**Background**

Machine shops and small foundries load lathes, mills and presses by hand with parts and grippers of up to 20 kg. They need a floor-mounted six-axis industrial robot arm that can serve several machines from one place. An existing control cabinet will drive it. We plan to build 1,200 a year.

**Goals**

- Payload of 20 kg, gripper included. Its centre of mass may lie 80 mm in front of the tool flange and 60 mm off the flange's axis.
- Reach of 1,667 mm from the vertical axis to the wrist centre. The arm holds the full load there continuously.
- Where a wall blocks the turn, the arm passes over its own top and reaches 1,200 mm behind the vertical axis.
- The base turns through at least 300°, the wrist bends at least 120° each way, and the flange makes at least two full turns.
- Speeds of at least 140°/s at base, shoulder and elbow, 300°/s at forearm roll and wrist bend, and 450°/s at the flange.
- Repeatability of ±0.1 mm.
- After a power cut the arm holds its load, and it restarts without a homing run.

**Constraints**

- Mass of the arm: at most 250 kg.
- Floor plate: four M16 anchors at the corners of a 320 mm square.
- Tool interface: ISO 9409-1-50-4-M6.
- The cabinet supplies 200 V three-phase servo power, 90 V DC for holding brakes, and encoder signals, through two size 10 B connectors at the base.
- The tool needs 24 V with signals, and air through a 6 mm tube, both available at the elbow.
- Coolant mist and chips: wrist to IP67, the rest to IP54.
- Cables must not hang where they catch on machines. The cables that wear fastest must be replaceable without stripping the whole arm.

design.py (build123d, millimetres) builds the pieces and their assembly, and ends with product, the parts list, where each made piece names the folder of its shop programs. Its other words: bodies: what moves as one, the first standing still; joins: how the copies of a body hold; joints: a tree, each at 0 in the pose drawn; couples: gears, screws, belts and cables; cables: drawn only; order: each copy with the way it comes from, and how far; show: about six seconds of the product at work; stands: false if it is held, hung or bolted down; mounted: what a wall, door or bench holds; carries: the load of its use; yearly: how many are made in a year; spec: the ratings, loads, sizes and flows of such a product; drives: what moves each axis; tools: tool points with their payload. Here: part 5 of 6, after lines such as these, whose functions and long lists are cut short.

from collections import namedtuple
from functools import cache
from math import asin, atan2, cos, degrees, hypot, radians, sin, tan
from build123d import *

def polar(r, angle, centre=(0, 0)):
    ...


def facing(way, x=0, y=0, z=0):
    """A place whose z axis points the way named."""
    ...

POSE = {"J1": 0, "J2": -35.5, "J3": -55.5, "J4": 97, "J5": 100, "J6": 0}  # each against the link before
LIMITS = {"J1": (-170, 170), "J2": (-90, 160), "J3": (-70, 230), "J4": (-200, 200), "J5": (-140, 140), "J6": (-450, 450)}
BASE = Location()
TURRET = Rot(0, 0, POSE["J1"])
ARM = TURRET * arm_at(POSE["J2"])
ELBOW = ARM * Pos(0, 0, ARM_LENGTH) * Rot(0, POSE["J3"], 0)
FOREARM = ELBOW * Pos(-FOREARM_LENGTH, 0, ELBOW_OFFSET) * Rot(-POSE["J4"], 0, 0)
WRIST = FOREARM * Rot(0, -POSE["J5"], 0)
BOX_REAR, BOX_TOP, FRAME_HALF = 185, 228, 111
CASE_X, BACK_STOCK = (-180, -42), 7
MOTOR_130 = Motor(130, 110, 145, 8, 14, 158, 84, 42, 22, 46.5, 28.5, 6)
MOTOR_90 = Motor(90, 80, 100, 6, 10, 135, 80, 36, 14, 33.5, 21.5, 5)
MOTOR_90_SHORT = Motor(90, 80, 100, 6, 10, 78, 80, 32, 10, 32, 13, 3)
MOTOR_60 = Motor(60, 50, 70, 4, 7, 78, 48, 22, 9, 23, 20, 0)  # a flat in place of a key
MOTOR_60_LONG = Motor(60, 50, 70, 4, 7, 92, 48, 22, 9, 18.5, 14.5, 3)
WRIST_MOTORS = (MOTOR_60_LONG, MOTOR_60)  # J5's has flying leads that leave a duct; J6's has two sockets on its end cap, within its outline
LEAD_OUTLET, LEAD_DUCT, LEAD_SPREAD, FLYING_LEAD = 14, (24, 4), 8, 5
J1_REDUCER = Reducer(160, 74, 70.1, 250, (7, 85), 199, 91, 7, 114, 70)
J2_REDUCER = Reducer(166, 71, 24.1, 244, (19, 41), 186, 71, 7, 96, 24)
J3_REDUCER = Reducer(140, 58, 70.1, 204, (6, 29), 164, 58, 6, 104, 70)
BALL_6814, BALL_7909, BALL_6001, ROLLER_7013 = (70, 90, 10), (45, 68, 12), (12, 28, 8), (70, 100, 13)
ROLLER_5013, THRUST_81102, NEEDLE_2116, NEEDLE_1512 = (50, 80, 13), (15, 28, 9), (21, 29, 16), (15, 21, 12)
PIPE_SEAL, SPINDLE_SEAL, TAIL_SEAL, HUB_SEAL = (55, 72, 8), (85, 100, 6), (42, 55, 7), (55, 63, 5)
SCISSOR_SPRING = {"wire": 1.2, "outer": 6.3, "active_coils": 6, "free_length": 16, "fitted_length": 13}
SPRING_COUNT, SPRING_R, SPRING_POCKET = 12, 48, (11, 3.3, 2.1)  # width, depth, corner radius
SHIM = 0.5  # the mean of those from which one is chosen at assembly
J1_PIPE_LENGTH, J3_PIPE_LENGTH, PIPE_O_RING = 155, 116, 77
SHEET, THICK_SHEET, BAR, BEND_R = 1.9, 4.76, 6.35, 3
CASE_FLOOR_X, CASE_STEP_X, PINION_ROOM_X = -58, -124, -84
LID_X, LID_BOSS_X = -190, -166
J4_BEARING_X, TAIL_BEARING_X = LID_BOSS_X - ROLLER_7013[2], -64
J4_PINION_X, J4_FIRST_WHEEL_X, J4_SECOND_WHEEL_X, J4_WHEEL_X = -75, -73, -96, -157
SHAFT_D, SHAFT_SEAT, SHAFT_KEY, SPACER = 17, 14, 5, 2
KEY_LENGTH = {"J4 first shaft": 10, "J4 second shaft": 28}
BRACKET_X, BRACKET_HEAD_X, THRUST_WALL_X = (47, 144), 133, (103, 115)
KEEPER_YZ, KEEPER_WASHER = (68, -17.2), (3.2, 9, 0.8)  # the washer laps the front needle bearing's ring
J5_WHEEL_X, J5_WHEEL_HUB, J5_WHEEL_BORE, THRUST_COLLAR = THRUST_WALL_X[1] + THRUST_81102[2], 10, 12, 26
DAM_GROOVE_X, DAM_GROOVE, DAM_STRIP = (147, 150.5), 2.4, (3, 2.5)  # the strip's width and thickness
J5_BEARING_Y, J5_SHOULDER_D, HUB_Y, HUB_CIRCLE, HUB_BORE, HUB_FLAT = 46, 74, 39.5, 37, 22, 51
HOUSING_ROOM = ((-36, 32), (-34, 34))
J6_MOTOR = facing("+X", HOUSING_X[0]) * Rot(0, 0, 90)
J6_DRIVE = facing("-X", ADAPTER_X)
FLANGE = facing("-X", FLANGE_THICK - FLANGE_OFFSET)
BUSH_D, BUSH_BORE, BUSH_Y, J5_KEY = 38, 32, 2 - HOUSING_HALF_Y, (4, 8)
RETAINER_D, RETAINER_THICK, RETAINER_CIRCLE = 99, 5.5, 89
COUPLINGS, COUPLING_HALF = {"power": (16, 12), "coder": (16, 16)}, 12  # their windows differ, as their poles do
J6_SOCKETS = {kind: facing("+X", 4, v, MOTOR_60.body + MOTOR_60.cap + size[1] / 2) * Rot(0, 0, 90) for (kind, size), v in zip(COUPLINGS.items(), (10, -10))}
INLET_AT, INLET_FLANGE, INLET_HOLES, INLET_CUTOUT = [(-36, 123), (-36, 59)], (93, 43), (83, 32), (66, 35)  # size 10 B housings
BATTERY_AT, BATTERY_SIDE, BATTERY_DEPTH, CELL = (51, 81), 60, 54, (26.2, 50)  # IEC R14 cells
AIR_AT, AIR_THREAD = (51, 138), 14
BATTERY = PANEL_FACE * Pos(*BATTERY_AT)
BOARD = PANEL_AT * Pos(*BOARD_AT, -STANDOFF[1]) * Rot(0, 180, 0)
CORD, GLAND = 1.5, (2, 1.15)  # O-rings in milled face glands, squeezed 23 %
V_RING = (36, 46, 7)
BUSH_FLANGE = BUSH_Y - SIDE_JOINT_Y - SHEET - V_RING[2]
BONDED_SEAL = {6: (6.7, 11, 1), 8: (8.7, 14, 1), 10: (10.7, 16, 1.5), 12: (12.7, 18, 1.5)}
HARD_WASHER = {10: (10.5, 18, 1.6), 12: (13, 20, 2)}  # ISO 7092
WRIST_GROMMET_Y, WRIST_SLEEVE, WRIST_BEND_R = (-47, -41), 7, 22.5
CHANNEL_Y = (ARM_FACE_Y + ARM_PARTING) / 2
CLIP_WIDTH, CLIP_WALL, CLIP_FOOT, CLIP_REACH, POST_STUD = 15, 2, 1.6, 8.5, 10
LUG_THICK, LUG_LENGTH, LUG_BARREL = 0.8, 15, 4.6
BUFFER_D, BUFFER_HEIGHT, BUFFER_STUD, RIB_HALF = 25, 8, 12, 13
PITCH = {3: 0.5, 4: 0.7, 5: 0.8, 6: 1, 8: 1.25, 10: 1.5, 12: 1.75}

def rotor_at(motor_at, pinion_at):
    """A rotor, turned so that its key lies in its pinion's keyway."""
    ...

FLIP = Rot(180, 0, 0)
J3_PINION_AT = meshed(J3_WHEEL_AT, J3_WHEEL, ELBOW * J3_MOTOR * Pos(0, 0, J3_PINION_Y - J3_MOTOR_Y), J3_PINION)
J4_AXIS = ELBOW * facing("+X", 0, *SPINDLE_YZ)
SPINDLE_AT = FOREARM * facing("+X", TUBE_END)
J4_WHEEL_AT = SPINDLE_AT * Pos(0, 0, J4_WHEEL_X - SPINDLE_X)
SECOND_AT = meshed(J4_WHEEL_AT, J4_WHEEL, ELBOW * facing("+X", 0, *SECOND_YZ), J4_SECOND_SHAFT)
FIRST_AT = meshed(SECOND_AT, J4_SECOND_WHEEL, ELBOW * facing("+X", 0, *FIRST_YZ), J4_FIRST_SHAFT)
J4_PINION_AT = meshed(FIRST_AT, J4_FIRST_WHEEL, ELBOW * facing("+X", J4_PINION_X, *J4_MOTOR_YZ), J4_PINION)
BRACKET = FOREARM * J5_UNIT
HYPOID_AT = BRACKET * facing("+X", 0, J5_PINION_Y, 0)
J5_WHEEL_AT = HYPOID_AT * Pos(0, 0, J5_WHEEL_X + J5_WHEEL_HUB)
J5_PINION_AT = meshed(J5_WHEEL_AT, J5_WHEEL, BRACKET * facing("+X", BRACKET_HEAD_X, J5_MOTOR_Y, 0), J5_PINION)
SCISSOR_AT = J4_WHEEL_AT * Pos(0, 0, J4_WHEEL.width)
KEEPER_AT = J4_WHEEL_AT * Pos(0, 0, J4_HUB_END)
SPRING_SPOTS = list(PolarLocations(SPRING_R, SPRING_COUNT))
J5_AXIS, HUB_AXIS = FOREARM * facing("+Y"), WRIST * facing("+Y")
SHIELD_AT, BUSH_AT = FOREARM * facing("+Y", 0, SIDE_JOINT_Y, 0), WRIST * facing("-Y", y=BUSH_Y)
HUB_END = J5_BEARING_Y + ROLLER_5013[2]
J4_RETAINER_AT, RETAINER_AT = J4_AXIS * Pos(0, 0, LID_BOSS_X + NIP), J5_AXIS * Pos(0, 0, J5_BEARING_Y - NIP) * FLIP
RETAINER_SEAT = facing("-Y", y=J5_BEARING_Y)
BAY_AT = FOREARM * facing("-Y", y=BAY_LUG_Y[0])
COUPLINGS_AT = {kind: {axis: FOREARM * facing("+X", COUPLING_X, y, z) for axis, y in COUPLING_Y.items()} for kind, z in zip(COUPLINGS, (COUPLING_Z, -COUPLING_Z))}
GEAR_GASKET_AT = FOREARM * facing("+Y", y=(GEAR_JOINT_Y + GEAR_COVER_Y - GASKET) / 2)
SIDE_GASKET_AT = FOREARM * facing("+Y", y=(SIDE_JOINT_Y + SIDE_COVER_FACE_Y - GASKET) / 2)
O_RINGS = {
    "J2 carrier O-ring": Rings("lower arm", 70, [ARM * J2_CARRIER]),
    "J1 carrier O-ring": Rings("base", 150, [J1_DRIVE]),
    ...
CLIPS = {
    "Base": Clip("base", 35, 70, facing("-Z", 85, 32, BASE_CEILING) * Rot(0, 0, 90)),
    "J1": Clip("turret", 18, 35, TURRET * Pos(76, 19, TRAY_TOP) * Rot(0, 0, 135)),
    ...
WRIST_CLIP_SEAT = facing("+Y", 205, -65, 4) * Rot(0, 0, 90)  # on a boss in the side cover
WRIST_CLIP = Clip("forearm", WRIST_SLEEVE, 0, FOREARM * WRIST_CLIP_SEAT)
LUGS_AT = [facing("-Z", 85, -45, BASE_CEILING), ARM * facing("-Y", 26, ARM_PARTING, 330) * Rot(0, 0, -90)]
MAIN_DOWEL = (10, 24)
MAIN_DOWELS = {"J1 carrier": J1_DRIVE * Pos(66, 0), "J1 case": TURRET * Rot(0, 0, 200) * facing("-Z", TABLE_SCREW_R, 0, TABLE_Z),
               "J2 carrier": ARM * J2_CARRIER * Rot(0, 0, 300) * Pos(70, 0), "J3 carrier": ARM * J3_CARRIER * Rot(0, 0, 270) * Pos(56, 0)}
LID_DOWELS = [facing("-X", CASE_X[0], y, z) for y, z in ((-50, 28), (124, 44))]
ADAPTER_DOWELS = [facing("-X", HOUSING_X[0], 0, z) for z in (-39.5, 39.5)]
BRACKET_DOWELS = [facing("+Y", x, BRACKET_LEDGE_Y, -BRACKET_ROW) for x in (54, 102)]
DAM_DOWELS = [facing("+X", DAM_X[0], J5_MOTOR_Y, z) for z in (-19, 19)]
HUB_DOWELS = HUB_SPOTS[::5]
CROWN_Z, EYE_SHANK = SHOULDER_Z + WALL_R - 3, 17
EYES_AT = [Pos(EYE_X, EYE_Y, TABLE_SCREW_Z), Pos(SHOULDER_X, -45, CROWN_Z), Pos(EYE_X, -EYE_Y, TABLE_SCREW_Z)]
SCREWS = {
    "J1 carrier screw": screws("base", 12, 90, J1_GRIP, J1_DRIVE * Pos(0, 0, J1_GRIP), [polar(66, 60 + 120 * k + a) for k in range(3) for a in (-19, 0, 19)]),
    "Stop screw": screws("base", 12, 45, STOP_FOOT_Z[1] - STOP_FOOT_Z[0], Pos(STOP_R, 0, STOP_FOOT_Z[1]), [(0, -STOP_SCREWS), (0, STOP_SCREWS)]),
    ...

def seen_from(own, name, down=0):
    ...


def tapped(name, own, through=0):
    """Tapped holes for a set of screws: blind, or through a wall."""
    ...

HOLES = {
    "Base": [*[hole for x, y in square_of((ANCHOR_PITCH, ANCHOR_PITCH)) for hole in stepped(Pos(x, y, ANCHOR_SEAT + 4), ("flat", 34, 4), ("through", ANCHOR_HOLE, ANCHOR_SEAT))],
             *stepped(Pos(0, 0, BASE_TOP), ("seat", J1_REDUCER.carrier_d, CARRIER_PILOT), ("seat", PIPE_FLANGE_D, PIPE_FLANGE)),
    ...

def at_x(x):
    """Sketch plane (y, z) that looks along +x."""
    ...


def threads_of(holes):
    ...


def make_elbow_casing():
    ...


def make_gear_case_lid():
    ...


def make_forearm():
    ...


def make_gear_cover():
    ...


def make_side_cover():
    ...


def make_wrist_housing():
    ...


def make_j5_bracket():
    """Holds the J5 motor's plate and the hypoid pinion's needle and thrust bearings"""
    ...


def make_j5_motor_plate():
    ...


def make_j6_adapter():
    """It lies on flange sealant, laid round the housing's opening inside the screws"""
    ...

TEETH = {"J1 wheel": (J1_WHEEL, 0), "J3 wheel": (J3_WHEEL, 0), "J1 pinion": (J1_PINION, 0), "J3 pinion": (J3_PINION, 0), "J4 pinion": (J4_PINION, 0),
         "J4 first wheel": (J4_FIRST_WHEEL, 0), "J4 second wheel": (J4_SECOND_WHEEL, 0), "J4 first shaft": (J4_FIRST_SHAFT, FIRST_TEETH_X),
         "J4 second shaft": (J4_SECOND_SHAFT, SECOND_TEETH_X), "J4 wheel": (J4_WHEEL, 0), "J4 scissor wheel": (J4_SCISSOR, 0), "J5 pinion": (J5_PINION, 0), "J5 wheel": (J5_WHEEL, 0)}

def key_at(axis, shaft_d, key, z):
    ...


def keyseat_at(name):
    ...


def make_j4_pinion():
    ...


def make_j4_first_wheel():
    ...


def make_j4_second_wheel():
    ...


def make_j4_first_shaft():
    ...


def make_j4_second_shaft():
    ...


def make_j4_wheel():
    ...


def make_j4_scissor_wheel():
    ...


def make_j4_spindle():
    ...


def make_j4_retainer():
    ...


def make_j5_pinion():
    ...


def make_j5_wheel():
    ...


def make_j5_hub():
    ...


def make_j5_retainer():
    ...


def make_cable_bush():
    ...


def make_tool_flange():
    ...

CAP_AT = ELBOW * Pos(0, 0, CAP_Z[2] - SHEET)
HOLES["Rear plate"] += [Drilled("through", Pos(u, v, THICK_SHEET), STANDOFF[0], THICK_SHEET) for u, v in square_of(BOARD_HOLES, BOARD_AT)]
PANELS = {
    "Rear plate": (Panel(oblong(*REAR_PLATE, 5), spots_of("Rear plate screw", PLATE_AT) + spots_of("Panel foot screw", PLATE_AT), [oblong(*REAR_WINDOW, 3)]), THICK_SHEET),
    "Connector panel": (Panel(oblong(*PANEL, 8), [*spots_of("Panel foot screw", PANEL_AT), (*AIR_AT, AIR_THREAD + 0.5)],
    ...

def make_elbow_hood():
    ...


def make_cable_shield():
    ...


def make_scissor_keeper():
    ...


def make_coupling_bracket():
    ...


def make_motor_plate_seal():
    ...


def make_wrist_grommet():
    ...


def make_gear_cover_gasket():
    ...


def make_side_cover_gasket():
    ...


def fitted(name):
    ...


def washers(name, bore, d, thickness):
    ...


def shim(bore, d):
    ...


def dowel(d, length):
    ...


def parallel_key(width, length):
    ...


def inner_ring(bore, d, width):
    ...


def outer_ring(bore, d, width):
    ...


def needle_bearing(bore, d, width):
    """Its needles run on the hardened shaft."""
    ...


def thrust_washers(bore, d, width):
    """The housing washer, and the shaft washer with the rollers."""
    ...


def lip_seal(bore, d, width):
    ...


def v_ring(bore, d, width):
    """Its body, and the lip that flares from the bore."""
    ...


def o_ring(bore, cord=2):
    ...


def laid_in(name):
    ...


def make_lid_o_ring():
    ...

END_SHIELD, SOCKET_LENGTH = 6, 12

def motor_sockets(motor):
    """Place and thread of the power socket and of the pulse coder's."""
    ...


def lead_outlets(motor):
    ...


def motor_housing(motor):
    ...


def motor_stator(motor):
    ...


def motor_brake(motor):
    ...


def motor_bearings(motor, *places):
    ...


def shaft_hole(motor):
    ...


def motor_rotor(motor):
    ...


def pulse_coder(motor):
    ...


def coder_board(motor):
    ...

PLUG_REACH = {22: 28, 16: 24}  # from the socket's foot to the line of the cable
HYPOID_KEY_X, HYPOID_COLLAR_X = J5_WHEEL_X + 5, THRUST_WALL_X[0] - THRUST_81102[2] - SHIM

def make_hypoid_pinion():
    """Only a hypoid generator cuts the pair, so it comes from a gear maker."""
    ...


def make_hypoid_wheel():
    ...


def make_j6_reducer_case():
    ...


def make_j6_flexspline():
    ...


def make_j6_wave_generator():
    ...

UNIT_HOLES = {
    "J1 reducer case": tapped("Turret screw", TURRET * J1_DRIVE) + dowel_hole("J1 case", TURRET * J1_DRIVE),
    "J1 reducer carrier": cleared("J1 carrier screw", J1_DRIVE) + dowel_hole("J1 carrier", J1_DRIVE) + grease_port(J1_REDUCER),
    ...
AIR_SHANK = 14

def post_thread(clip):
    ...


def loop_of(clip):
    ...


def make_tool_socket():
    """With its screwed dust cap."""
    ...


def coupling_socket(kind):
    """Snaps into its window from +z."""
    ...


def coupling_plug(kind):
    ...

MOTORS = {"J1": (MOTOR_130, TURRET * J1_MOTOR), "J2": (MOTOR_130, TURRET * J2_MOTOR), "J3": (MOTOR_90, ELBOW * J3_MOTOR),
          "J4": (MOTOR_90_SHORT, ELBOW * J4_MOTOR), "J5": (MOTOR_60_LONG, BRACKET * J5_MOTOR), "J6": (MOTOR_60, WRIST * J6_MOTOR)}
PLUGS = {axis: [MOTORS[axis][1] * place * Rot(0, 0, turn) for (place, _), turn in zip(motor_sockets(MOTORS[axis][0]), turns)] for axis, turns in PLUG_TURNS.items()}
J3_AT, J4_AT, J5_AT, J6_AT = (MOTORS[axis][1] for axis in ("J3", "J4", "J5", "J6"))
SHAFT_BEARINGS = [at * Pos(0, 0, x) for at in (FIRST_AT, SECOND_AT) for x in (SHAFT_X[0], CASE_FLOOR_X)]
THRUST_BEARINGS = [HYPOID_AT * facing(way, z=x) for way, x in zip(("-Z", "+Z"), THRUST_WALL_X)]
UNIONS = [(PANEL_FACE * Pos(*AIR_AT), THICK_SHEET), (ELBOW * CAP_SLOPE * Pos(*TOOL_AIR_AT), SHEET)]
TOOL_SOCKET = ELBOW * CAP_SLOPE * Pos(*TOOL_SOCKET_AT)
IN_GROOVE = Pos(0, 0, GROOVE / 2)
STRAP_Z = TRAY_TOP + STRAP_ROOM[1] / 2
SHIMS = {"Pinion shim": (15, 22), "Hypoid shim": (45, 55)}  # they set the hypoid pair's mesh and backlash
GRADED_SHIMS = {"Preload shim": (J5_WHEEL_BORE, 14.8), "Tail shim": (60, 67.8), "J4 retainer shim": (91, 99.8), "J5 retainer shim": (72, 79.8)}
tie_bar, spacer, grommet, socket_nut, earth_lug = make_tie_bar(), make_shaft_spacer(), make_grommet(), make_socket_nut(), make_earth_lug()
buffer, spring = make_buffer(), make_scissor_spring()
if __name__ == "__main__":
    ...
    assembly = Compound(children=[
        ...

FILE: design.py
        rotor_at(J3_AT, J3_PINION_AT) * motor_rotor(MOTOR_90),  # J3 rotor-1
        *[at * IN_GROOVE * o_ring(MOTOR_90.pilot + 2) for at in (J3_AT, J4_AT)],  # Small motor O-ring

        ELBOW * make_elbow_casing(),  # Elbow casing-1
        ELBOW * make_gear_case_lid(),  # Gear case lid-1
        ELBOW * Location(at_x(CASE_X[0] + GLAND[1] / 2)) * make_lid_o_ring(),  # Lid O-ring-1
        *[ELBOW * at * Pos(0, 0, -10) * dowel(6, 18) for at in LID_DOWELS],  # Lid dowel
        CAP_AT * make_elbow_hood(),  # Elbow hood-1
        TOOL_SOCKET * make_tool_socket(),  # Tool socket-1
        *[at * FLIP * socket_nut for at in seen_from(BASE, "Socket screw", SCREWS["Socket screw"].grip)],  # Socket nut
        J4_AT * motor_housing(MOTOR_90_SHORT),  # J4 motor housing-1
        J4_AT * motor_stator(MOTOR_90_SHORT),  # J4 stator-1
        J4_AT * motor_brake(MOTOR_90_SHORT),  # J4 brake-1
        J4_AT * pulse_coder(MOTOR_90_SHORT),  # J4 pulse coder-1
        J4_AT * coder_board(MOTOR_90_SHORT),  # J4 coder board-1
        *motor_bearings(MOTOR_90_SHORT, J4_AT),  # J4 motor bearing
        rotor_at(J4_AT, J4_PINION_AT) * motor_rotor(MOTOR_90_SHORT),  # J4 rotor-1
        J4_PINION_AT * make_j4_pinion(),  # J4 pinion-1
        *washers("J4 pinion screw", 4.3, 14, 2),  # End washer
        FIRST_AT * make_j4_first_shaft(),  # J4 first shaft-1
        FIRST_AT * Pos(0, 0, J4_FIRST_WHEEL_X) * make_j4_first_wheel(),  # J4 first wheel-1
        SECOND_AT * make_j4_second_shaft(),  # J4 second shaft-1
        SECOND_AT * Pos(0, 0, J4_SECOND_WHEEL_X) * make_j4_second_wheel(),  # J4 second wheel-1
        FIRST_AT * keyseat_at("J4 first shaft") * parallel_key(SHAFT_KEY, KEY_LENGTH["J4 first shaft"]),  # J4 first key-1
        SECOND_AT * keyseat_at("J4 second shaft") * parallel_key(SHAFT_KEY, KEY_LENGTH["J4 second shaft"]),  # J4 second key-1
        *[at * Pos(0, 0, CASE_FLOOR_X - SPACER) * spacer for at in (FIRST_AT, SECOND_AT)],  # Shaft spacer
        *[at * inner_ring(*BALL_6001) for at in SHAFT_BEARINGS],  # Shaft bearing inner
        *[at * outer_ring(*BALL_6001) for at in SHAFT_BEARINGS],  # Shaft bearing outer
        J4_WHEEL_AT * make_j4_wheel(),  # J4 wheel-1
        SCISSOR_AT * make_j4_scissor_wheel(),  # J4 scissor wheel-1
        *[SCISSOR_AT * at * facing("+Y", y=-SCISSOR_SPRING["fitted_length"] / 2) * spring for at in SPRING_SPOTS],  # Scissor spring
        KEEPER_AT * make_scissor_keeper(),  # Scissor keeper-1
        SPINDLE_AT * make_j4_spindle(),  # J4 spindle-1
        J4_AXIS * Pos(0, 0, J4_BEARING_X) * inner_ring(*ROLLER_7013),  # Spindle bearing inner-1
        J4_AXIS * Pos(0, 0, J4_BEARING_X) * outer_ring(*ROLLER_7013),  # Spindle bearing outer-1
        J4_AXIS * Pos(0, 0, LID_BOSS_X) * shim(*GRADED_SHIMS["J4 retainer shim"]),  # J4 retainer shim-1
        J4_RETAINER_AT * make_j4_retainer(),  # J4 retainer-1
        J4_AXIS * Pos(0, 0, TAIL_BEARING_X) * inner_ring(*BALL_7909),  # Tail bearing inner-1
        J4_AXIS * Pos(0, 0, TAIL_BEARING_X) * outer_ring(*BALL_7909),  # Tail bearing outer-1
        J4_AXIS * Pos(0, 0, TAIL_BEARING_X + BALL_7909[2]) * shim(*GRADED_SHIMS["Tail shim"]),  # Tail shim-1
        J4_AXIS * Pos(0, 0, LID_X) * lip_seal(*SPINDLE_SEAL),  # Spindle seal-1
        J4_AXIS * Pos(0, 0, CASE_X[1]) * FLIP * lip_seal(*TAIL_SEAL),  # Tail seal-1

        FOREARM * make_forearm(),  # Forearm-1
        FOREARM * make_gear_cover(),  # Gear cover-1
        FOREARM * make_side_cover(),  # Side cover-1
        SHIELD_AT * make_cable_shield(),  # Cable shield-1
        GEAR_GASKET_AT * make_gear_cover_gasket(),  # Gear cover gasket-1
        SIDE_GASKET_AT * make_side_cover_gasket(),  # Side cover gasket-1
        *laid_in("Spindle inner O-ring"),  # Spindle inner O-ring
        *laid_in("Spindle outer O-ring"),  # Spindle outer O-ring
        *[BRACKET * at * Pos(0, 0, -8) * dowel(5, 16) for at in BRACKET_DOWELS],  # Bracket dowel
        BRACKET * make_j5_bracket(),  # J5 bracket-1
        BRACKET * make_j5_motor_plate(),  # J5 motor plate-1
        *[BRACKET * at * Pos(0, 0, -6) * dowel(4, 10) for at in DAM_DOWELS],  # Plate dowel
        BRACKET * Location(at_x((sum(DAM_GROOVE_X) - DAM_STRIP[1]) / 2)) * make_motor_plate_seal(),  # Motor plate seal-1
        *laid_in("J5 motor O-ring"),  # J5 motor O-ring
        J5_AT * motor_housing(MOTOR_60_LONG),  # J5 motor housing-1
        J5_AT * motor_stator(MOTOR_60_LONG),  # J5 stator-1
        J5_AT * motor_brake(MOTOR_60_LONG),  # J5 brake-1
        J5_AT * pulse_coder(MOTOR_60_LONG),  # J5 pulse coder-1
        J5_AT * coder_board(MOTOR_60_LONG),  # J5 coder board-1
        *motor_bearings(MOTOR_60_LONG, J5_AT),  # J5 motor bearing
        rotor_at(J5_AT, J5_PINION_AT) * motor_rotor(MOTOR_60_LONG),  # J5 rotor-1
        J6_AT * motor_housing(MOTOR_60),  # Wrist motor housing-1
        J6_AT * motor_stator(MOTOR_60),  # Wrist stator-1
        J6_AT * motor_brake(MOTOR_60),  # Wrist brake-1
        J6_AT * pulse_coder(MOTOR_60),  # Wrist pulse coder-1
        J6_AT * coder_board(MOTOR_60),  # Wrist coder board-1
        *motor_bearings(MOTOR_60, J6_AT),  # Wrist motor bearing
        J6_AT * motor_rotor(MOTOR_60),  # Wrist rotor-1
        BAY_AT * make_coupling_bracket(),  # Coupling bracket-1
        *[at * coupling_socket("power") for at in COUPLINGS_AT["power"].values()],  # Wrist power socket
        *[at * coupling_plug("power") for at in (*COUPLINGS_AT["power"].values(), J6_AT * J6_SOCKETS["power"])],  # Wrist power plug
        *[at * coupling_socket("coder") for at in COUPLINGS_AT["coder"].values()],  # Wrist coder socket
        *[at * coupling_plug("coder") for at in (*COUPLINGS_AT["coder"].values(), J6_AT * J6_SOCKETS["coder"])],  # Wrist coder plug
        J5_PINION_AT * make_j5_pinion(),  # J5 pinion-1
        *washers("J5 pinion screw", 3.2, 13, 1.5),  # J5 pinion washer
        J5_WHEEL_AT * make_j5_wheel(),  # J5 wheel-1
        *washers("J5 wheel screw", 5.3, 18, 2),  # J5 wheel washer
        HYPOID_AT * make_hypoid_pinion(),  # Hypoid pinion-1
        key_at(HYPOID_AT, J5_WHEEL_BORE, J5_KEY[0], HYPOID_KEY_X) * parallel_key(*J5_KEY),  # J5 key-1
        HYPOID_AT * Pos(0, 0, BRACKET_X[0]) * needle_bearing(*NEEDLE_2116),  # Front needle bearing-1
        *washers("Needle keeper screw", *KEEPER_WASHER),  # Needle keeper washer
        HYPOID_AT * Pos(0, 0, THRUST_WALL_X[0]) * needle_bearing(*NEEDLE_1512),  # Rear needle bearing-1
        *[at * thrust_washers(*THRUST_81102)[0] for at in THRUST_BEARINGS],  # Pinion bearing outer
        *[at * thrust_washers(*THRUST_81102)[1] for at in THRUST_BEARINGS],  # Pinion bearing inner
        HUB_AXIS * make_hypoid_wheel(),  # Hypoid wheel-1
        HYPOID_AT * Pos(0, 0, HYPOID_COLLAR_X) * shim(*SHIMS["Pinion shim"]),  # Pinion shim-1
        HYPOID_AT * Pos(0, 0, J5_WHEEL_X - SHIM) * shim(*GRADED_SHIMS["Preload shim"]),  # Preload shim-1
        HUB_AXIS * Pos(0, 0, HUB_END) * shim(*SHIMS["Hypoid shim"]),  # Hypoid shim-1
        *[HUB_AXIS * Pos(u, v, HUB_Y - 7) * dowel(5, 35) for u, v in HUB_DOWELS],  # Hub dowel
        *laid_in("Hub O-ring"),  # Hub O-ring
        HUB_AXIS * make_j5_hub(),  # J5 hub-1
        J5_AXIS * Pos(0, 0, J5_BEARING_Y) * inner_ring(*ROLLER_5013),  # J5 bearing inner-1
        J5_AXIS * Pos(0, 0, J5_BEARING_Y) * outer_ring(*ROLLER_5013),  # J5 bearing outer-1
        FOREARM * RETAINER_SEAT * shim(*GRADED_SHIMS["J5 retainer shim"]),  # J5 retainer shim-1
        RETAINER_AT * make_j5_retainer(),  # J5 retainer-1
        RETAINER_AT * Pos(0, 0, RETAINER_THICK) * FLIP * lip_seal(*HUB_SEAL),  # Hub seal-1

        WRIST * make_wrist_housing(),  # Wrist housing-1
        BUSH_AT * make_cable_bush(),  # Cable bush-1
        BUSH_AT * Pos(0, 0, BUSH_FLANGE) * v_ring(*V_RING),  # Bush seal-1
        HUB_AXIS * Pos(0, 0, WRIST_GROMMET_Y[0]) * make_wrist_grommet(),  # Wrist grommet-1
        WRIST * make_j6_adapter(),  # J6 adapter-1
        *laid_in("Adapter O-ring"),  # Adapter O-ring
        *[WRIST * at * Pos(0, 0, -6) * dowel(4, 12) for at in ADAPTER_DOWELS],  # Adapter dowel
        WRIST * J6_DRIVE * make_j6_reducer_case(),  # J6 reducer case-1
        WRIST * J6_DRIVE * make_j6_flexspline(),  # J6 flexspline-1
        WRIST * J6_DRIVE * Rot(0, 0, 90) * make_j6_wave_generator(),  # J6 wave generator-1
        WRIST * FLANGE * make_tool_flange(),  # Tool flange-1

        *fitted("J1 carrier screw"),  # J1 carrier screw
        *fitted("Stop screw"),  # Stop screw
        *fitted("Rear plate screw"),  # Rear plate screw
        *fitted("Panel foot screw"),  # Panel foot screw
        *fitted("Panel screw"),  # Panel screw
        *fitted("Inlet screw"),  # Inlet screw
        *fitted("Battery case screw"),  # Battery case screw
        *fitted("Battery cap screw"),  # Battery cap screw
        *fitted("Board screw"),  # Board screw
        *fitted("J1 wheel screw"),  # J1 wheel screw
        *fitted("Turret screw"),  # Turret screw
        *fitted("Dog screw"),  # Dog screw
        *fitted("J1 motor screw"),  # J1 motor screw
        *fitted("J1 pinion screw"),  # J1 pinion screw
        *fitted("J2 case screw"),  # J2 case screw
        *fitted("J2 motor screw"),  # J2 motor screw
        *fitted("J2 draw screw"),  # J2 draw screw
        *fitted("Tray screw"),  # Tray screw
        *fitted("Strap screw"),  # Strap screw
        *fitted("Turret hood screw"),  # Turret hood screw
        *fitted("J1 grease plug"),  # J1 grease plug
        *fitted("Shoulder screw"),  # Shoulder screw
        *fitted("J2 grease plug"),  # J2 grease plug
        *fitted("Elbow screw"),  # Elbow screw
        *fitted("Arm cover screw"),  # Arm cover screw
        *fitted("Tie bar screw"),  # Tie bar screw
        *fitted("J3 wheel screw"),  # J3 wheel screw
        *fitted("J3 case screw"),  # J3 case screw
        *fitted("J3 motor screw"),  # J3 motor screw
        *fitted("J3 pinion screw"),  # J3 pinion screw
        *fitted("J4 motor screw"),  # J4 motor screw
        *fitted("J4 pinion screw"),  # J4 pinion screw
        *fitted("Lid screw"),  # Lid screw
        *fitted("J4 retainer screw"),  # J4 retainer screw
        *fitted("Lock pin plug"),  # Lock pin plug
        *fitted("Oil plug"),  # Oil plug
        *fitted("Elbow hood screw"),  # Elbow hood screw
        *fitted("Socket screw"),  # Socket screw
        *fitted("Spindle screw"),  # Spindle screw
        *fitted("Bracket screw"),  # Bracket screw
        *fitted("Needle keeper screw"),  # Needle keeper screw
        *fitted("J5 motor screw"),  # J5 motor screw
        *fitted("J5 wheel screw"),  # J5 wheel screw
        *fitted("Gear cover screw"),  # Gear cover screw
        *fitted("Side cover screw"),  # Side cover screw
        *fitted("Shield screw"),  # Shield screw
        *fitted("Hub screw"),  # Hub screw
        *fitted("J6 motor screw"),  # J6 motor screw
        *fitted("Generator screw"),  # Generator screw
        *fitted("Adapter screw"),  # Adapter screw
        *fitted("Nose screw"),  # Nose screw
        *fitted("Flange screw"),  # Flange screw
        *fitted("J2 inlet plug"),  # J2 inlet plug
        *fitted("J3 grease plug"),  # J3 grease plug
        *fitted("J1 outlet plug"),  # J1 outlet plug
        *fitted("J3 outlet plug"),  # J3 outlet plug
        *fitted("J5 grease plug"),  # J5 grease plug
        *fitted("J5 pinion screw"),  # J5 pinion screw
        *fitted("Bay screw"),  # Bay screw
        *fitted("Retainer screw"),  # Retainer screw
        *fitted("Base clip screw"),  # Base clip screw
        *fitted("J1 clip screw"),  # J1 clip screw
        *fitted("J2 clip screw"),  # J2 clip screw
        *fitted("J3 clip screw"),  # J3 clip screw
        *fitted("Elbow clip screw"),  # Elbow clip screw
        *fitted("Forearm clip screw"),  # Forearm clip screw
        *fitted("Wrist clip screw"),  # Wrist clip screw
        *fitted("Base earth screw"),  # Base earth screw
        *fitted("Arm earth screw"),  # Arm earth screw
    ])


# ================================================================ harness
FRAMES = {"base": BASE, "turret": TURRET, "lower arm": ARM, "elbow": ELBOW, "forearm": FOREARM, "wrist": WRIST}
# Each lead's diameter and its place (across, up) in the bundle, which is packed as tightly as the clips and grommets hold it.
BUNDLE = {"J1 power": (12, 6.5, 15.5), "J1 coder": (6, 13.5, 8.5), "J2 power": (12, -5.5, 16), "J2 coder": (6, -14, 9), "J3 power": (8, -8, 5), "J3 coder": (6, -10.5, -1.5),
          "J4 power": (8, 3.5, 0), "J4 coder": (6, 9, -5), "J5 power": (7, -0.5, 6.5), "J5 coder": (6, 6, 6.5), "J6 power": (7, -0.5, -6.5), "J6 coder": (6, 10.5, 1),
          "tool": (6, -3.5, -0.5), "air": (6, -7, -6.5), "earth": (4, 5, -8)}
WRIST_BUNDLE = {"J5 power": (0, 4.5), "J5 coder": (5, 0), "J6 power": (0, -4.5), "J6 coder": (-5, 0)}


def point(frame, at):
    return [round(v, 2) for v in (frame * Pos(*at)).position]


def heading(frame, way=(0, 0, 1)):
    return [round(v, 6) for v in ((frame * Pos(*way)).position - frame.position).normalized()]


def run(body, *stations):
    """Cable points (place, way) on one link."""
    return [[body, point(FRAMES[body], at), heading(FRAMES[body], way)] for at, way in stations]


def laid(stations, across, up):
    """One lead of the bundle whose middle runs through stations (link, place, way, across)."""
    points = []
    for body, at, way, side in stations:
        way = Vector(way).normalized()
        side = (Vector(side) - way * way.dot(Vector(side))).normalized()
        points += run(body, (tuple(Vector(at) + side * across + way.cross(side) * up), tuple(way)))
    return points


def in_clip(name, aside=0):
    """The link and the place on it where a clip grips its leads."""
    clip = CLIPS[name]
    return clip.body, tuple((FRAMES[clip.body].inverse() * clip.place * loop_of(clip) * Pos(aside, 0)).position)


def through_clip(name, aside, way):
    body, at = in_clip(name, aside)
    return [[body, point(FRAMES[body], at), heading(CLIPS[name].place, way)]]


def into_plug(body, axis, k):
    place = PLUGS[axis][k]
    return [[body, point(place, (0, 28, PLUG_REACH[(22, 16)[k]])), heading(place, (0, -1, 0))]]


X, Y, Z = (1, 0, 0), (0, 1, 0), (0, 0, 1)
NX, NY, NZ = (-1, 0, 0), (0, -1, 0), (0, 0, -1)
PIPE_RUN = [(*in_clip("Base", 6), NX, Z), ("base", (0, 0, 200), Z, X), ("base", (0, 0, 240), Z, X), ("turret", (0, 0, 380), Z, X), ("turret", (4, 0, 430), (0.15, 0, 1), X)]
TRUNK = [("turret", (48, 8, 492), X, NZ), ("turret", (90, -2, 452), (0, -0.3, -1), NX), ("turret", (90, -36, 415), (0, -1, -0.6), NX),
         ("turret", (90, -80, STRAP_Z), NY, NX), ("turret", (90, -99, STRAP_Z), NY, NX)]
LOWER_LOOP = [("turret", (89, -128, 394), (-0.05, -1, -0.4), NX), ("turret", (70, -176, 345), (-0.5, -0.5, -0.8), (-1, 0.6, 0.2)),
              ("turret", (-2, -198, 310), (-1, -0.15, 0.1), Y), ("turret", (-74, -216, 410), (-0.2, -0.1, 1), (0.6, 1, 0)),
              ("lower arm", (48, -214, 70), (-0.5, 0.08, 1), (1, 0.4, 0.5)), ("lower arm", (4, -190, 160), (-0.2, 0.45, 1), X)]

CHANNEL_RUN = [("lower arm", (0, CHANNEL_Y, 242), Z, X), ("lower arm", (0, CHANNEL_Y, 540), Z, X)]
UPPER_LOOP = [("lower arm", (2, -172, 598), (0.25, -0.5, 1), X), ("lower arm", (49, -203, 640), (0.8, -0.15, 0.7), (1, 0, -1)),
              ("lower arm", (72, -210, 695), (-0.1, -0.1, 1), X), ("lower arm", (32, -208, 752), (-0.75, 0.35, 0.55), (0.6, 0, 0.8)),
              ("lower arm", (0, -152, 770), Y, (0.5, 0, 0.87))]
BORE_RUN = [(*in_clip("J3"), Y, X)]
SPINDLE_RUN = [("elbow", (46, 36, 2), (1, 0.3, 0.2), (0.3, -1, 0)), ("elbow", (106, 34, 46), (0, -0.35, 1), NY), (*in_clip("Elbow"), (-1, 0, 0.36), NY),
               ("elbow", (0, 0, 100), NX, NY), ("elbow", (-36, 0, 100), NX, NY), ("forearm", (515, 0, 0), NX, NZ), ("forearm", (330, -14, 0), (-1, -0.1, 0), NZ), (*in_clip("Forearm"), NX, NZ)]
# J5 is crossed by a harness of its own, a wearing part with plugs at both ends: six loose 0.5 mm2 cores and three screened pairs, fine-stranded and ETFE-insulated,
# in a greased PTFE braid. Between the cover's clip and the grommet it twists over 110 times its thickest lead, and bends at 10 times or more
# Each lead's plug, diameter, place in the braid, and place in the flat row beside the J6 motor
WRIST_LEADS = [*[("power", 1.5, polar(2.7, 30 + 60 * k), 1 + 1.6 * k) for k in range(6)], *[("coder", 2, polar(1.2, 120 * k), -1 - 2.1 * k) for k in range(3)]]
WRIST_ROW_Y = (HOUSING_ROOM[0][0] - MOTOR_60.square / 2) / 2
WRIST_GRIP = (WRIST_CLIP_SEAT * loop_of(WRIST_CLIP)).position
SERVICE_LOOP = [("forearm", (186, -59, 18), X, NZ), ("forearm", (214, -59, 18), X, NZ)]
WRIST_TWIST = [("forearm", WRIST_GRIP + (9, 0, 0), NX, Z), ("forearm", WRIST_GRIP - (9, 0, 0), NX, Z),
               ("forearm", (110, -65, 6), NX, (0, *polar(1, 90 + POSE["J5"] / 2))),
               *[("forearm", (*polar(WRIST_BEND_R, a - 90, (WRIST_BEND_R, WRIST_GROMMET_Y[0])), 0), (*polar(1, a + 180), 0),
                  tuple(Vector(0, *polar(1, 90 + POSE["J5"])).rotate(Axis.Z, a))) for a in (0, -30, -60)],
               *[("wrist", (0, y, 0), Y, Z) for y in WRIST_GROMMET_Y]]
MAIN_RUN = PIPE_RUN + TRUNK + LOWER_LOOP + CHANNEL_RUN + UPPER_LOOP + BORE_RUN
BACK_OF_PANEL = BOX_REAR + 2 * THICK_SHEET - 14


def from_inlet(k, across, up):
    y, z = INLET_AT[k]
    return laid([("base", (BACK_OF_PANEL, y, z), NX, Z)], across, up)


def lead(d, *parts, finish="black rubber"):
    return {"d": d, "finish": finish, "through": [p for part in parts for p in part]}


def from_base(name, stations):
    spot = BUNDLE[name][1:]
    return from_inlet("coder" in name or name == "tool", *spot) + laid(stations, *spot)


def coupled(axis, kind, z):
    """A lead that runs towards the wrist at the back of its socket, or leaves the back of its plug."""
    place = COUPLINGS_AT[kind][axis]
    return [["forearm", point(place, (0, 0, z)), heading(place, NZ)]]


def into_motor(body, axis, k):
    motor, place = MOTORS[axis]
    outlet = place * lead_outlets(motor)[k]
    return [[body, point(outlet, (0, 0, z)), heading(outlet, NZ)] for z in (6, 0)]


def into_j6(kind, row):
    """From the grommet along the motor's flat, and into the back of a plug."""
    x, y, z = (J6_MOTOR * J6_SOCKETS[kind] * Pos(0, 0, -2 * COUPLING_HALF)).position
    return run("wrist", ((28, WRIST_ROW_Y, row), X), ((x + WRIST_ROW_Y - y, WRIST_ROW_Y, row + z / 2), X), ((x, y, row + z / 2), Y))


def into_lug(body, place):
    return [[body, point(place, (LUG_LENGTH, 0, LUG_BARREL / 2)), heading(place, NX)]]


BOARD_PLUGS = {"cells": (-38, 0), "coders": (26, 0)}
CABLES = [
    lead(12, from_base("J1 power", PIPE_RUN[:4]), through_clip("J1", 3, NY), into_plug("turret", "J1", 0)),
    lead(6, from_base("J1 coder", PIPE_RUN[:4]), through_clip("J1", -6, NY), run("turret", ((60, 78, 510), (-0.5, 0.8, 0.9))), into_plug("turret", "J1", 1)),
    lead(12, from_base("J2 power", PIPE_RUN[:4]), through_clip("J2", 3, Y), run("turret", ((-115, 56, 424), (-1, 0.5, 0.1))), into_plug("turret", "J2", 0)),
    lead(6, from_base("J2 coder", PIPE_RUN[:4]), through_clip("J2", -6, Y), run("turret", ((-112, 100, 410), (-0.1, 1, 0.3))), into_plug("turret", "J2", 1)),
    lead(8, from_base("J3 power", MAIN_RUN), run("elbow", ((4, 16, -34), (0.1, 0.2, -0.8)), ((25, 54, -57), (0.1, 0.7, 0.2))), into_plug("elbow", "J3", 0)),
    lead(6, from_base("J3 coder", MAIN_RUN), run("elbow", ((24, 30, -30), (0.6, 0.3, -0.8)), ((28, 96, -72), (-0.2, 1, 0))), into_plug("elbow", "J3", 1)),
    lead(8, from_base("J4 power", MAIN_RUN), run("elbow", ((31, 32, 45), (-0.3, 0.3, 0.9))), into_plug("elbow", "J4", 0)),
    lead(6, from_base("J4 coder", MAIN_RUN), run("elbow", ((63, 27, 11), (0.9, 0.6, 0.7))), into_plug("elbow", "J4", 1)),
    *[lead(BUNDLE[name][0], from_base(name, MAIN_RUN), laid(SPINDLE_RUN, *spot), coupled(*name.split(), COUPLING_HALF)) for name, spot in WRIST_BUNDLE.items()],
    lead(6, from_base("tool", MAIN_RUN), run("elbow", ((12, 27, 38), (1, -0.1, 0.5)), ((34, -18, 88), (0.2, 0, 0.9))), [["elbow", point(TOOL_SOCKET, (0, 0, -12)), heading(TOOL_SOCKET)]]),
    lead(6, run("base", ((BACK_OF_PANEL, *AIR_AT), NX)), laid(MAIN_RUN, *BUNDLE["air"][1:]),
         run("elbow", ((-11, 9, 36), (-0.5, 0, 1)), ((-4, -20, 105), (0.3, 0, 1))), [["elbow", point(UNIONS[1][0], (0, 0, -AIR_SHANK)), heading(UNIONS[1][0])]]),
    lead(3, [["base", point(BATTERY, (0, 20, -BATTERY_DEPTH)), NX]], run("base", ((112, 52, 140), Z)), [["base", point(BOARD, (*BOARD_PLUGS["cells"], 2)), X]], finish="red plastic"),
    lead(4, [["base", point(BOARD, (*BOARD_PLUGS["coders"], 2)), NX]], run("base", ((135, -62, 120), NZ), ((BACK_OF_PANEL, -62, INLET_AT[1][1]), X))),
    lead(4, from_inlet(0, 12, -20), into_lug("base", LUGS_AT[0]), finish="green plastic"),
    lead(4, from_base("earth", [*PIPE_RUN, *TRUNK, *LOWER_LOOP, CHANNEL_RUN[0], ("lower arm", (0, CHANNEL_Y, 265), Z, X)]), into_lug("lower arm", LUGS_AT[1]), finish="green plastic"),
    *[lead(d, laid(loop, 0, 0), finish="#38363a rubber") for d, loop in ((44, LOWER_LOOP), (48, UPPER_LOOP))],
    *[lead(FLYING_LEAD, coupled("J5", kind, -2 * COUPLING_HALF), into_motor("forearm", "J5", k)) for k, kind in enumerate(COUPLINGS)],
    *[lead(d, coupled("J6", kind, -2 * COUPLING_HALF), laid([*SERVICE_LOOP, *WRIST_TWIST, ("wrist", (8, WRIST_ROW_Y - 0.5, 0), X, Z)], *spot), into_j6(kind, row))
      for kind, d, spot, row in WRIST_LEADS],
    lead(WRIST_SLEEVE, laid(WRIST_TWIST, 0, 0), finish="white plastic"),
]


# ================================================================ pieces
YELLOW, BLACK = "#f0cf1c paint", "blackened steel"
CAST, GEAR_STEEL, SHEET_STEEL = "aluminium A356", "case-hardening steel 16MnCr5", "steel DC01"
MADE = {
    "Base": ("cast iron", YELLOW),
    **dict.fromkeys(["Turret", "Lower arm", "Elbow casing", "Gear case lid", "Forearm", "Gear cover", "Side cover", "Wrist housing"], (CAST, YELLOW)),
    **dict.fromkeys(TEETH, (GEAR_STEEL, "steel")),
    **dict.fromkeys(["J1 pipe", "J3 pipe", "J4 spindle", "J4 retainer", "J5 hub", "J5 retainer", "Stop dog", "Tool flange"], ("steel C45", BLACK)),
    **dict.fromkeys(PANELS, (SHEET_STEEL, YELLOW)),
    **dict.fromkeys(["Rear plate", "Cable tray", "Tie bar"], ("mild steel S235", YELLOW)),
    **dict.fromkeys(["Gear cover gasket", "Side cover gasket", "Grommet", "Wrist grommet", "Motor plate seal"], ("rubber NBR", "black rubber")),
    "Connector panel": ("mild steel S235", "black paint"),
    **dict.fromkeys(["J1 stop", "Shoulder ring"], ("structural steel S355", YELLOW)),
    "Scissor keeper": (SHEET_STEEL, BLACK),
    "Scissor spring": ("spring steel", "steel"),
    "Coupling bracket": (SHEET_STEEL, "zinc steel"),
    "Shaft spacer": ("steel C45", BLACK),
    "Cable bush": ("acetal (POM)", "black plastic"),
    **dict.fromkeys(["J5 bracket", "J5 motor plate"], ("aluminium 6061-T6", "aluminium")),
    "J6 adapter": ("aluminium 6061-T6", "black paint"),
    "Battery board": ("FR4", "green plastic"),
}
PIECES = {name: {"folder": name.lower().replace(" ", "_"), "material": material, "finish": finish, "threads": threads_of(HOLES.get(name, ()))}
          for name, (material, finish) in MADE.items()}


def buy(name, bought, grams=None, finish="steel", material="steel", threads=()):
    PIECES[name] = {"bought": bought, "finish": finish}
    if grams:
        PIECES[name].update(material=material, grams=grams, threads=[*threads, *threads_of(UNIT_HOLES.get(name, ()))])


def thread(male, d, pitch, place, z0, z1):
    return {"male": male, "d": d, "pitch": pitch, "from": point(place, (0, 0, z0)), "to": point(place, (0, 0, z1))}


# Motors and reducers are a robot maker's own versions of the sizes named: flanges and hole circles differ from the open catalogues', and their grams are estimates
for size, motor, grams, rating in (("Large", MOTOR_130, 9600, "2.5 kW, 8 N m, 32 N m peak, 4500 rpm"), ("J3", MOTOR_90, 4000, "1 kW, 4 N m, 13 N m peak, 4000 rpm"),
                                   ("J4", MOTOR_90_SHORT, 2000, "0.5 kW, 1 N m, 5 N m peak, 5000 rpm"), ("J5", MOTOR_60_LONG, 1400, "0.4 kW, 1.27 N m, 3.8 N m peak, 6000 rpm"),
                                   ("Wrist", MOTOR_60, 1050, "0.35 kW, 0.65 N m, 2.5 N m peak, 6000 rpm")):
    unit = f"AC servo motor 200 V {rating}, {motor.square} mm flange, with 90 V holding brake and absolute encoder"
    power, coder = ([] if motor in WRIST_MOTORS else [thread(True, d, 1, place, 3.5, SOCKET_LENGTH)] for place, d in motor_sockets(motor))
    buy(f"{size} motor housing", unit, 0.2 * grams, "black paint", "aluminium", power)
    buy(f"{size} stator", unit, 0.38 * grams, "copper")
    buy(f"{size} rotor", unit, 0.22 * grams, threads=threads_of(shaft_hole(motor)))
    buy(f"{size} brake", unit, 0.16 * grams, BLACK)
    buy(f"{size} pulse coder", unit, 0.02 * grams, "#c8202c plastic", "PBT-GF30", coder)
    buy(f"{size} coder board", unit, 0.002 * grams, "green plastic", "FR4")
    buy(f"{size} motor bearing", unit, 0.006 * grams)

for axis, grams, unit in (("J1", 22000, "hollow cycloidal reducer, RV-100C size, 36.75:1, 980 N m"), ("J2", 17400, "cycloidal reducer, RV-110E size, 161:1, 1078 N m"),
                          ("J3", 10500, "hollow cycloidal reducer, RV-50C size, 32.54:1, 490 N m")):
    buy(f"{axis} reducer case", unit, (0.6 if axis == "J1" else 0.38) * grams, BLACK)
    buy(f"{axis} reducer carrier", unit, (0.22 if axis == "J1" else 0.38) * grams)
    buy(f"{axis} main bearing", unit, 0.013 * grams)
    buy(f"{axis} cycloid disc", unit, 0.035 * grams)
    buy(f"{axis} crankshaft", unit, 0.012 * grams)
    buy("J2 input gear" if axis == "J2" else f"{axis} sun gear", unit, (0.025 if axis == "J2" else 0.075) * grams)
for axis, unit in (("J1", J1_REDUCER), ("J2", J2_REDUCER), ("J3", J3_REDUCER)):
    buy(f"{axis} case O-ring", f"ORING {unit.spigot_d + 3}x2", finish="black rubber")
for name, rings in O_RINGS.items():
    buy(name, f"ORING {rings.bore}x{CORD}", finish="black rubber")
buy("Pipe O-ring", f"ORING {PIPE_O_RING}x2", finish="black rubber")
buy("Lid O-ring", "O-ring of 1.5 mm NBR cord, 590 mm round", 1.3, "black rubber", "rubber NBR")
for d, size in BONDED_SEAL.items():
    buy(f"Bonded washer M{d}", "bonded washer %gx%gx%g, steel with an NBR lip" % size, size[1] * size[2] / 20, "zinc steel")
for d, size in HARD_WASHER.items():
    buy(f"Hard washer M{d}", "hardened washer ISO 7092, 300 HV, %gx%gx%g" % size, size[1] * size[2] / 14, BLACK)
for name, (bore, d) in SHIMS.items():
    buy(name, f"shim ring DIN 988 {bore}x{d}x{SHIM}", (d * d - bore * bore) / 325)
for name, (bore, d) in GRADED_SHIMS.items():
    buy(name, f"precision shim ring {bore}x{d}x{SHIM}, graded in steps of 0.005", (d * d - bore * bore) / 325)
for name, clip in CLIPS.items():
    buy(f"{name} cable clip", f"cushioned P-clip DIN 3016-1 for a {clip.d} mm bundle", clip.d / 2 + 2, "zinc steel")
    buy(f"{name} clip post", f"hexagon spacer, M6 male and female, {clip.post} long", 0.6 * clip.post + 1, "zinc steel", threads=[thread(True, 6, PITCH[6], BASE, 0, -POST_STUD), *threads_of(post_thread(clip))])
for name, motor in (("Large motor O-ring", MOTOR_130), ("Small motor O-ring", MOTOR_90)):
    buy(name, f"ORING {motor.pilot + 2}x2", finish="black rubber")
for name, grams in (("J6 reducer case", 620), ("J6 flexspline", 300), ("J6 wave generator", 90)):
    buy(name, "strain wave reducer unit, size 20, 50:1, 33 N m, with crossed-roller bearing and seal", grams, BLACK)
for name, grams in (("Hypoid pinion", 210), ("Hypoid wheel", 420)):
    buy(name, "hypoid reducer gear set, 50:1, module 1.5, hardened and lapped as a pair", grams)
for name, bought, grams in (("Sun", "ball bearing 6814, 70x90x10", 135), ("Spindle", "crossed-roller bearing RB7013, 70x100x13, preloaded", 350),
                            ("Tail", "angular-contact ball bearing 7909, 45x68x12, 25 degrees", 130), ("Shaft", "BEARING 6001", 0), ("J5", "crossed-roller bearing RB5013, 50x80x13", 270)):
    buy(f"{name} bearing inner", bought, 0.3 * grams)
    buy(f"{name} bearing outer", bought, 0.7 * grams)
for half, grams in (("inner", 15), ("outer", 9)):
    buy(f"Pinion bearing {half}", "cylindrical roller thrust bearing 81102, 15x28x9", grams)
for name, size in (("Pipe seal", PIPE_SEAL), ("Spindle seal", SPINDLE_SEAL), ("Tail seal", TAIL_SEAL), ("Hub seal", HUB_SEAL)):
    buy(name, "radial shaft seal %dx%dx%d, NBR" % size, size[1] * size[2] / 25, "black rubber", "rubber NBR")
buy("Bush seal", "V-ring axial shaft seal V-40A, NBR", 4, "black rubber", "rubber NBR")
for name, s in SCREWS.items():
    if s.low_head:
        buy(name, f"low head socket cap screw DIN 7984 M{s.d}x{s.length}", 1.5, BLACK, threads=[thread(True, s.d, PITCH[s.d], BASE, 0, -s.length)])
    else:
        buy(name, f"ISO4762 M{s.d}x{s.length}", finish=BLACK)
for name, bought in (("Standoff", "STANDOFF M3x10"), ("Socket nut", "ISO10511 M3"), ("Reducer dowel", "ISO2338 %dx%d" % MAIN_DOWEL), ("Lid dowel", "ISO2338 6x18"), ("Bracket dowel", "ISO2338 5x16"),
                     ("Hub dowel", "ISO2338 5x35"), ("Adapter dowel", "ISO2338 4x12"), ("Plate dowel", "ISO2338 4x10")):
    buy(name, bought, finish="zinc steel")
buy("J1 pinion washer", "hardened shaft end washer 6.4x28x3", 14)
buy("J3 pinion washer", "hardened washer DIN 6340, 6.4x17x3", 4.5)
buy("End washer", "shaft end washer 4.3x14x2", 2)
buy("J5 pinion washer", "shaft end washer 3.2x13x1.5", 1.5)
buy("J5 wheel washer", "hardened shaft end washer 5.3x18x2", 3.6)
buy("Front needle bearing", "needle roller bearing NK 21/16, 21x29x16", 28)
buy("Needle keeper washer", "large washer DIN 9021, %gx%gx%g" % KEEPER_WASHER, 0.4)
buy("Rear needle bearing", "drawn cup needle roller bearing HK 1512, 15x21x12", 11)
buy("Buffer", f"stop buffer {BUFFER_D}x{BUFFER_HEIGHT}, hard polyurethane on a steel plate with an M8 stud", 16, "black plastic", threads=[thread(True, 8, PITCH[8], BASE, 0, -BUFFER_STUD)])
buy("J4 first key", "parallel key DIN 6885 A 5x5x10", 2)
buy("J4 second key", "parallel key DIN 6885 A 5x5x28", 5)
buy("J5 key", "parallel key DIN 6885 A 4x4x8", 0.9)
buy("Wrist cable clip", f"cushioned P-clip DIN 3016-1 for a {WRIST_SLEEVE} mm bundle", 5, "zinc steel")
buy("Earth lug", "crimped ring terminal DIN 46234 4-2.5 for the protective earth", 1, "zinc steel", "copper")
buy("Eye bolt", "eye bolt DIN 580 M10", 110, "zinc steel", threads=[thread(True, 10, PITCH[10], BASE, 0, -EYE_SHANK)])
buy("Inlet", "heavy-duty connector, keyed size 10 B bulkhead housing, three modules: 8 poles 400 V 16 A, twice 12 poles 250 V 10 A, and earth", 190, "#6c6e70 paint", "aluminium")
buy("Signal inlet", "heavy-duty connector, keyed size 10 B bulkhead housing, three modules of 25 poles 50 V 4 A", 190, "#6c6e70 paint", "aluminium")
buy("Battery case", "battery holder for four R14 cells, with contacts", 80, "black plastic", "ABS", threads_of(tapped("Battery cap screw", BATTERY)))
buy("Battery cap", "battery holder lid with bridge contacts", 18, "black plastic", "ABS")
buy("Cell", "alkaline cell LR14 1.5 V", 68)
buy("Air union", "bulkhead union M14x1 for 6 mm air tube", 30, "brass", "brass", [thread(True, AIR_THREAD, 1, BASE, 0, -AIR_SHANK)])
buy("Union nut", "lock nut M14x1", 4, "brass", "brass", [thread(False, AIR_THREAD, 1, BASE, 0, -4)])
buy("Tool socket", "24-pin round flange socket with dust cap, 24 V 2 A", 55, "#2c2e2c paint", "aluminium")
buy("Core plug", "polyethylene snap-in hole plug 44", 5, "black plastic", "HDPE")
buy("Power plug", "keyed angle plug M22, 6 poles, 250 V 40 A", 70, "black paint", "aluminium", [thread(False, 22, 1, BASE, 3.5, SOCKET_LENGTH)])
buy("Coder plug", "keyed angle plug M16, 10 poles", 25, "black plastic", "PA6", [thread(False, 16, 1, BASE, 3.5, SOCKET_LENGTH)])
for kind, poles in (("power", "6 poles, 600 V 9 A"), ("coder", "9 poles, gilt")):
    buy(f"Wrist {kind} socket", f"keyed latching panel socket, 4.14 mm pitch, {poles}", 5, "white plastic", "PA6")
    buy(f"Wrist {kind} plug", f"keyed latching plug, 4.14 mm pitch, {poles}", 4, "white plastic", "PA6")


# ================================================================ bodies, joints and order
def one(*names, k=1):
    return [f"{name}-{k}" for name in names]


def every(name, count=0):
    return [f"{name}-{k + 1}" for k in range(count or len(SCREWS[name].places))]


MOTOR_COPY = {"J1": ("Large", 1), "J2": ("Large", 2), "J3": ("J3", 1), "J4": ("J4", 1), "J5": ("J5", 1), "J6": ("Wrist", 1)}


def of_motor(axis, part):
    return "%s %s-%d" % (MOTOR_COPY[axis][0], part, MOTOR_COPY[axis][1])


def motor_case(axis):
    size, k = MOTOR_COPY[axis]
    return [*(of_motor(axis, part) for part in ("motor housing", "stator", "brake", "pulse coder", "coder board")), f"{size} motor bearing-{2 * k - 1}", f"{size} motor bearing-{2 * k}"]


def carrier(axis):
    return [f"{axis} reducer carrier-1", *every(f"{axis} main bearing", 2), *every(f"{axis} cycloid disc", 2), *every(f"{axis} crankshaft", 3)]


PLUG_WASHERS, DOWELS = every("Bonded washer M10", 5), every("Reducer dowel", len(MAIN_DOWELS))
TURRET_WASHERS = every("Hard washer M10", len(every("Turret screw")))
ELBOW_WASHERS = every("Hard washer M10", len(TURRET_WASHERS + every("Elbow screw")))[len(TURRET_WASHERS):]
WRIST_SOCKETS, WRIST_PLUGS = ([copy for kind in COUPLINGS for copy in every(f"Wrist {kind} {half}", 2)] for half in ("socket", "plug"))
J6_PLUGS = one("Wrist power plug", "Wrist coder plug", k=3)
BODIES = {
    "base": ["Base-1"],
    "turret": [*one("Turret", "J1 reducer case", "J1 case O-ring", "Sun bearing outer", "Pipe seal", "Stop dog", "Cable tray", "Cable strap", "Turret hood", "J2 reducer case", "J2 case O-ring"),
               *motor_case("J1"), *motor_case("J2"), *(c for name in ("Large motor O-ring", "Power plug", "Coder plug") for c in every(name, 2)), *every("Eye bolt", len(EYES_AT)), "Grommet-1",
               *PLUG_WASHERS[:2], *TURRET_WASHERS, DOWELS[1]],
    "J1 sun": one("J1 sun gear", "J1 wheel", "Sun bearing inner"),
    "J1 rotor": one("Large rotor", "J1 pinion", "J1 pinion washer"),
    "J2 rotor": ["Large rotor-2", "J2 input gear-1"],
    "lower arm": [*one("Lower arm", "Shoulder ring", "Arm cover", "J3 pipe"), *carrier("J2"), *carrier("J3"), *every("Core plug", 3), *every("Tie bar", 2),
                  *one("Pipe O-ring", "Earth lug", "Grommet", "Bonded washer M8", k=2), "Grommet-3", PLUG_WASHERS[2], *ELBOW_WASHERS, *DOWELS[2:], *every("Buffer", 4)],
    "elbow": [*one("Elbow casing", "J3 reducer case", "J3 case O-ring", "Gear case lid", "Elbow hood", "Tool socket", "Spindle bearing outer", "Tail bearing outer", "Spindle seal", "Tail seal"),
              *one("Sun bearing outer", "Pipe seal", "Air union", "Union nut", k=2), *one("Power plug", "Coder plug", k=3), *one("Power plug", "Coder plug", k=4),
              *motor_case("J3"), *motor_case("J4"), *every("Small motor O-ring", 2), *every("Lid dowel", 2), *every("Shaft bearing outer", 4),
              *one("Lid O-ring", "Tail shim", "J4 retainer", "J4 retainer shim"), *every("Socket nut", 4), "Bonded washer M8-1", "Bonded washer M8-3", *PLUG_WASHERS[3:]],
    "J3 sun": ["J3 sun gear-1", "J3 wheel-1", "Sun bearing inner-2"],
    "J3 rotor": one("J3 rotor", "J3 pinion", "J3 pinion washer"),
    "J4 rotor": one("J4 rotor", "J4 pinion", "End washer"),
    "J4 first": [*one("J4 first shaft", "J4 first wheel", "J4 first key", "Shaft spacer"), "Shaft bearing inner-1", "Shaft bearing inner-2"],
    "J4 second": [*one("J4 second shaft", "J4 second wheel", "J4 second key"), "Shaft spacer-2", "Shaft bearing inner-3", "Shaft bearing inner-4"],
    "forearm": [*one("Forearm", "J4 spindle", "J4 wheel", "Spindle bearing inner", "Tail bearing inner", "Gear cover", "Side cover", "Cable shield", "J5 bracket", "J5 bearing outer", "J5 retainer", "Hub seal"),
                *one("Gear cover gasket", "Side cover gasket", "J5 retainer shim", "Wrist cable clip"), *motor_case("J5"), *every("Pinion bearing outer", 2), *every("Bracket dowel", 2), *every("Plate dowel", 2),
                *one("J4 scissor wheel", "Scissor keeper", "J5 motor plate", "Motor plate seal", "Front needle bearing", "Needle keeper washer", "Rear needle bearing", "Coupling bracket"),
                *every("Scissor spring", SPRING_COUNT), *every("Bonded washer M6", 2), *WRIST_SOCKETS, *WRIST_PLUGS],
    "J5 rotor": one("J5 rotor", "J5 pinion", "J5 pinion washer"),
    "J5 shaft": [*one("Hypoid pinion", "J5 wheel", "J5 key", "J5 wheel washer", "Pinion shim", "Preload shim"), *every("Pinion bearing inner", 2)],
    "wrist": [*one("Wrist housing", "Hypoid wheel", "J5 hub", "J5 bearing inner", "Cable bush", "Bush seal", "J6 adapter", "J6 reducer case", "Hypoid shim"),
              *motor_case("J6"), *every("Adapter dowel", 2), *every("Hub dowel", 2), "Wrist grommet-1", *J6_PLUGS],
    "J6 rotor": ["Wrist rotor-1", "J6 wave generator-1"],
    "flange": one("Tool flange", "J6 flexspline"),
}
for name, s in SCREWS.items():
    BODIES[s.body] += every(name)
for name, rings in O_RINGS.items():
    BODIES[rings.body] += every(name, len(rings.places))
for name, clip in CLIPS.items():
    BODIES[clip.body] += one(f"{name} clip post", f"{name} cable clip")


def hinge(name, on, moves, place, way=Z):
    joint = {"name": name, "type": "hinge", "on": on, "moves": moves, "at": list(place.position), "axis": heading(place, way)}
    return {**joint, "range": [limit - POSE[name] for limit in LIMITS[name]]} if name in LIMITS else joint


def spur(follows, drive, pinion, wheel, gears):
    return {"follows": follows, "drive": drive, "ratio": -gears[1].teeth / gears[0].teeth, "between": one(pinion, wheel)}


def geared(follows, drive, ratio, *between):
    return {"follows": follows, "drive": drive, "ratio": ratio, "between": one(*between), "unit": True}


def put(copies, frame=BASE, way=Z, travel=80):
    return {"put": [copies] if isinstance(copies, str) else copies, "from": heading(frame, way), "travel": travel}


def start(*copies):
    return {"put": list(copies)}


def drive_in(name):
    return put(every(name), SCREWS[name].places[0], Z, SCREWS[name].length + 15)


def group(name, *steps):
    return {"group": name, "steps": list(steps)}


def bearing(name, k=1):
    return one(f"{name} bearing inner", f"{name} bearing outer", k=k)


def whole_motor(axis):
    return [*motor_case(axis), of_motor(axis, "rotor")]


def motor_steps(axis, o_ring, gear, washer, screw):
    """Gear and O-ring go onto the motor on the bench; then it is screwed on and plugged in."""
    at, k = MOTORS[axis][1], int(axis[1])
    return [group(f"{axis} motor", start(*whole_motor(axis)), put(o_ring, at, NZ), put(gear, at, NZ), *([put(washer, at, NZ)] if washer else []), drive_in(screw)),
            put(f"@{axis} motor", at, Z, 140), drive_in(f"{axis} motor screw"),
            put(f"Power plug-{k}", PLUGS[axis][0], Z, 12), put(f"Coder plug-{k}", PLUGS[axis][1], Z, 12)]


def countershaft_steps(name, k, at):
    return [group(f"{name} shaft", start(f"J4 {name} shaft-1"), put(f"J4 {name} key-1", at, X, 20), put(f"J4 {name} wheel-1", at), put(f"Shaft spacer-{k}", at),
                  put(bearing("Shaft", 2 * k), at)),
            put(f"@{name} shaft", at, NZ, 160)]


def on_washers(name, copies, travel=30):
    return [put(copies, SCREWS[name].places[0], Z, travel), drive_in(name)]


def clip_steps(name):
    return [put(f"{name} clip post-1", CLIPS[name].place, Z, 20), put(f"{name} cable clip-1", CLIPS[name].place, Z, 20), drive_in(f"{name} clip screw")]


# The harness is drawn through the pipes and the spindle before the clips, grommets and covers close on it, and grease and oil go in last; neither is a step
# The wrist harness is plugged into the J6 motor and led out through the housing's bush hole; its 2 mm leads lie in a gap of 6 as the drive slides in.
# It is threaded through bush, grommet and side cover, under the bridge, clipped with the cover swung aside, and plugged in with the cover held off on its service loop.
ORDER = [
    start("Base-1"), *clip_steps("Base"), put("Earth lug-1", way=NZ), drive_in("Base earth screw"), put("J1 pipe-1"), put("Pipe O-ring-1", travel=170),
    put("J1 carrier O-ring-1"), *on_washers("J1 outlet plug", "Bonded washer M12-1"),
    group("J1 reducer", start("J1 reducer case-1", *carrier("J1"), "J1 sun gear-1"), put(DOWELS[0], way=NZ), put(DOWELS[1])),
    put("@J1 reducer", travel=170), *on_washers("J1 carrier screw", every("Hard washer M12", 9)),
    put("J1 wheel-1"), drive_in("J1 wheel screw"), put(bearing("Sun")), put("J1 case O-ring-1"), put("J1 stop-1"), drive_in("Stop screw"),
    group("turret", start("Turret-1"), put("Pipe seal-1", way=NZ), put("Stop dog-1", way=NZ), drive_in("Dog screw")),
    put("@turret", travel=120), *on_washers("Turret screw", TURRET_WASHERS, 45), put(every("Eye bolt", len(EYES_AT))), *on_washers("J1 grease plug", PLUG_WASHERS[0]), *on_washers("J2 inlet plug", PLUG_WASHERS[1]),
    group("J2 reducer", start("J2 reducer case-1", *carrier("J2")), put(DOWELS[2], ARM, NY)),  # the dowel stands over a post of the carrier, which the anvil backs
    put("J2 case O-ring-1", TURRET, NY), put("@J2 reducer", TURRET, NY), drive_in("J2 case screw"), *clip_steps("J2"),
    *motor_steps("J2", "Large motor O-ring-2", "J2 input gear-1", None, "J2 draw screw"),
    *motor_steps("J1", "Large motor O-ring-1", "J1 pinion-1", "J1 pinion washer-1", "J1 pinion screw"),
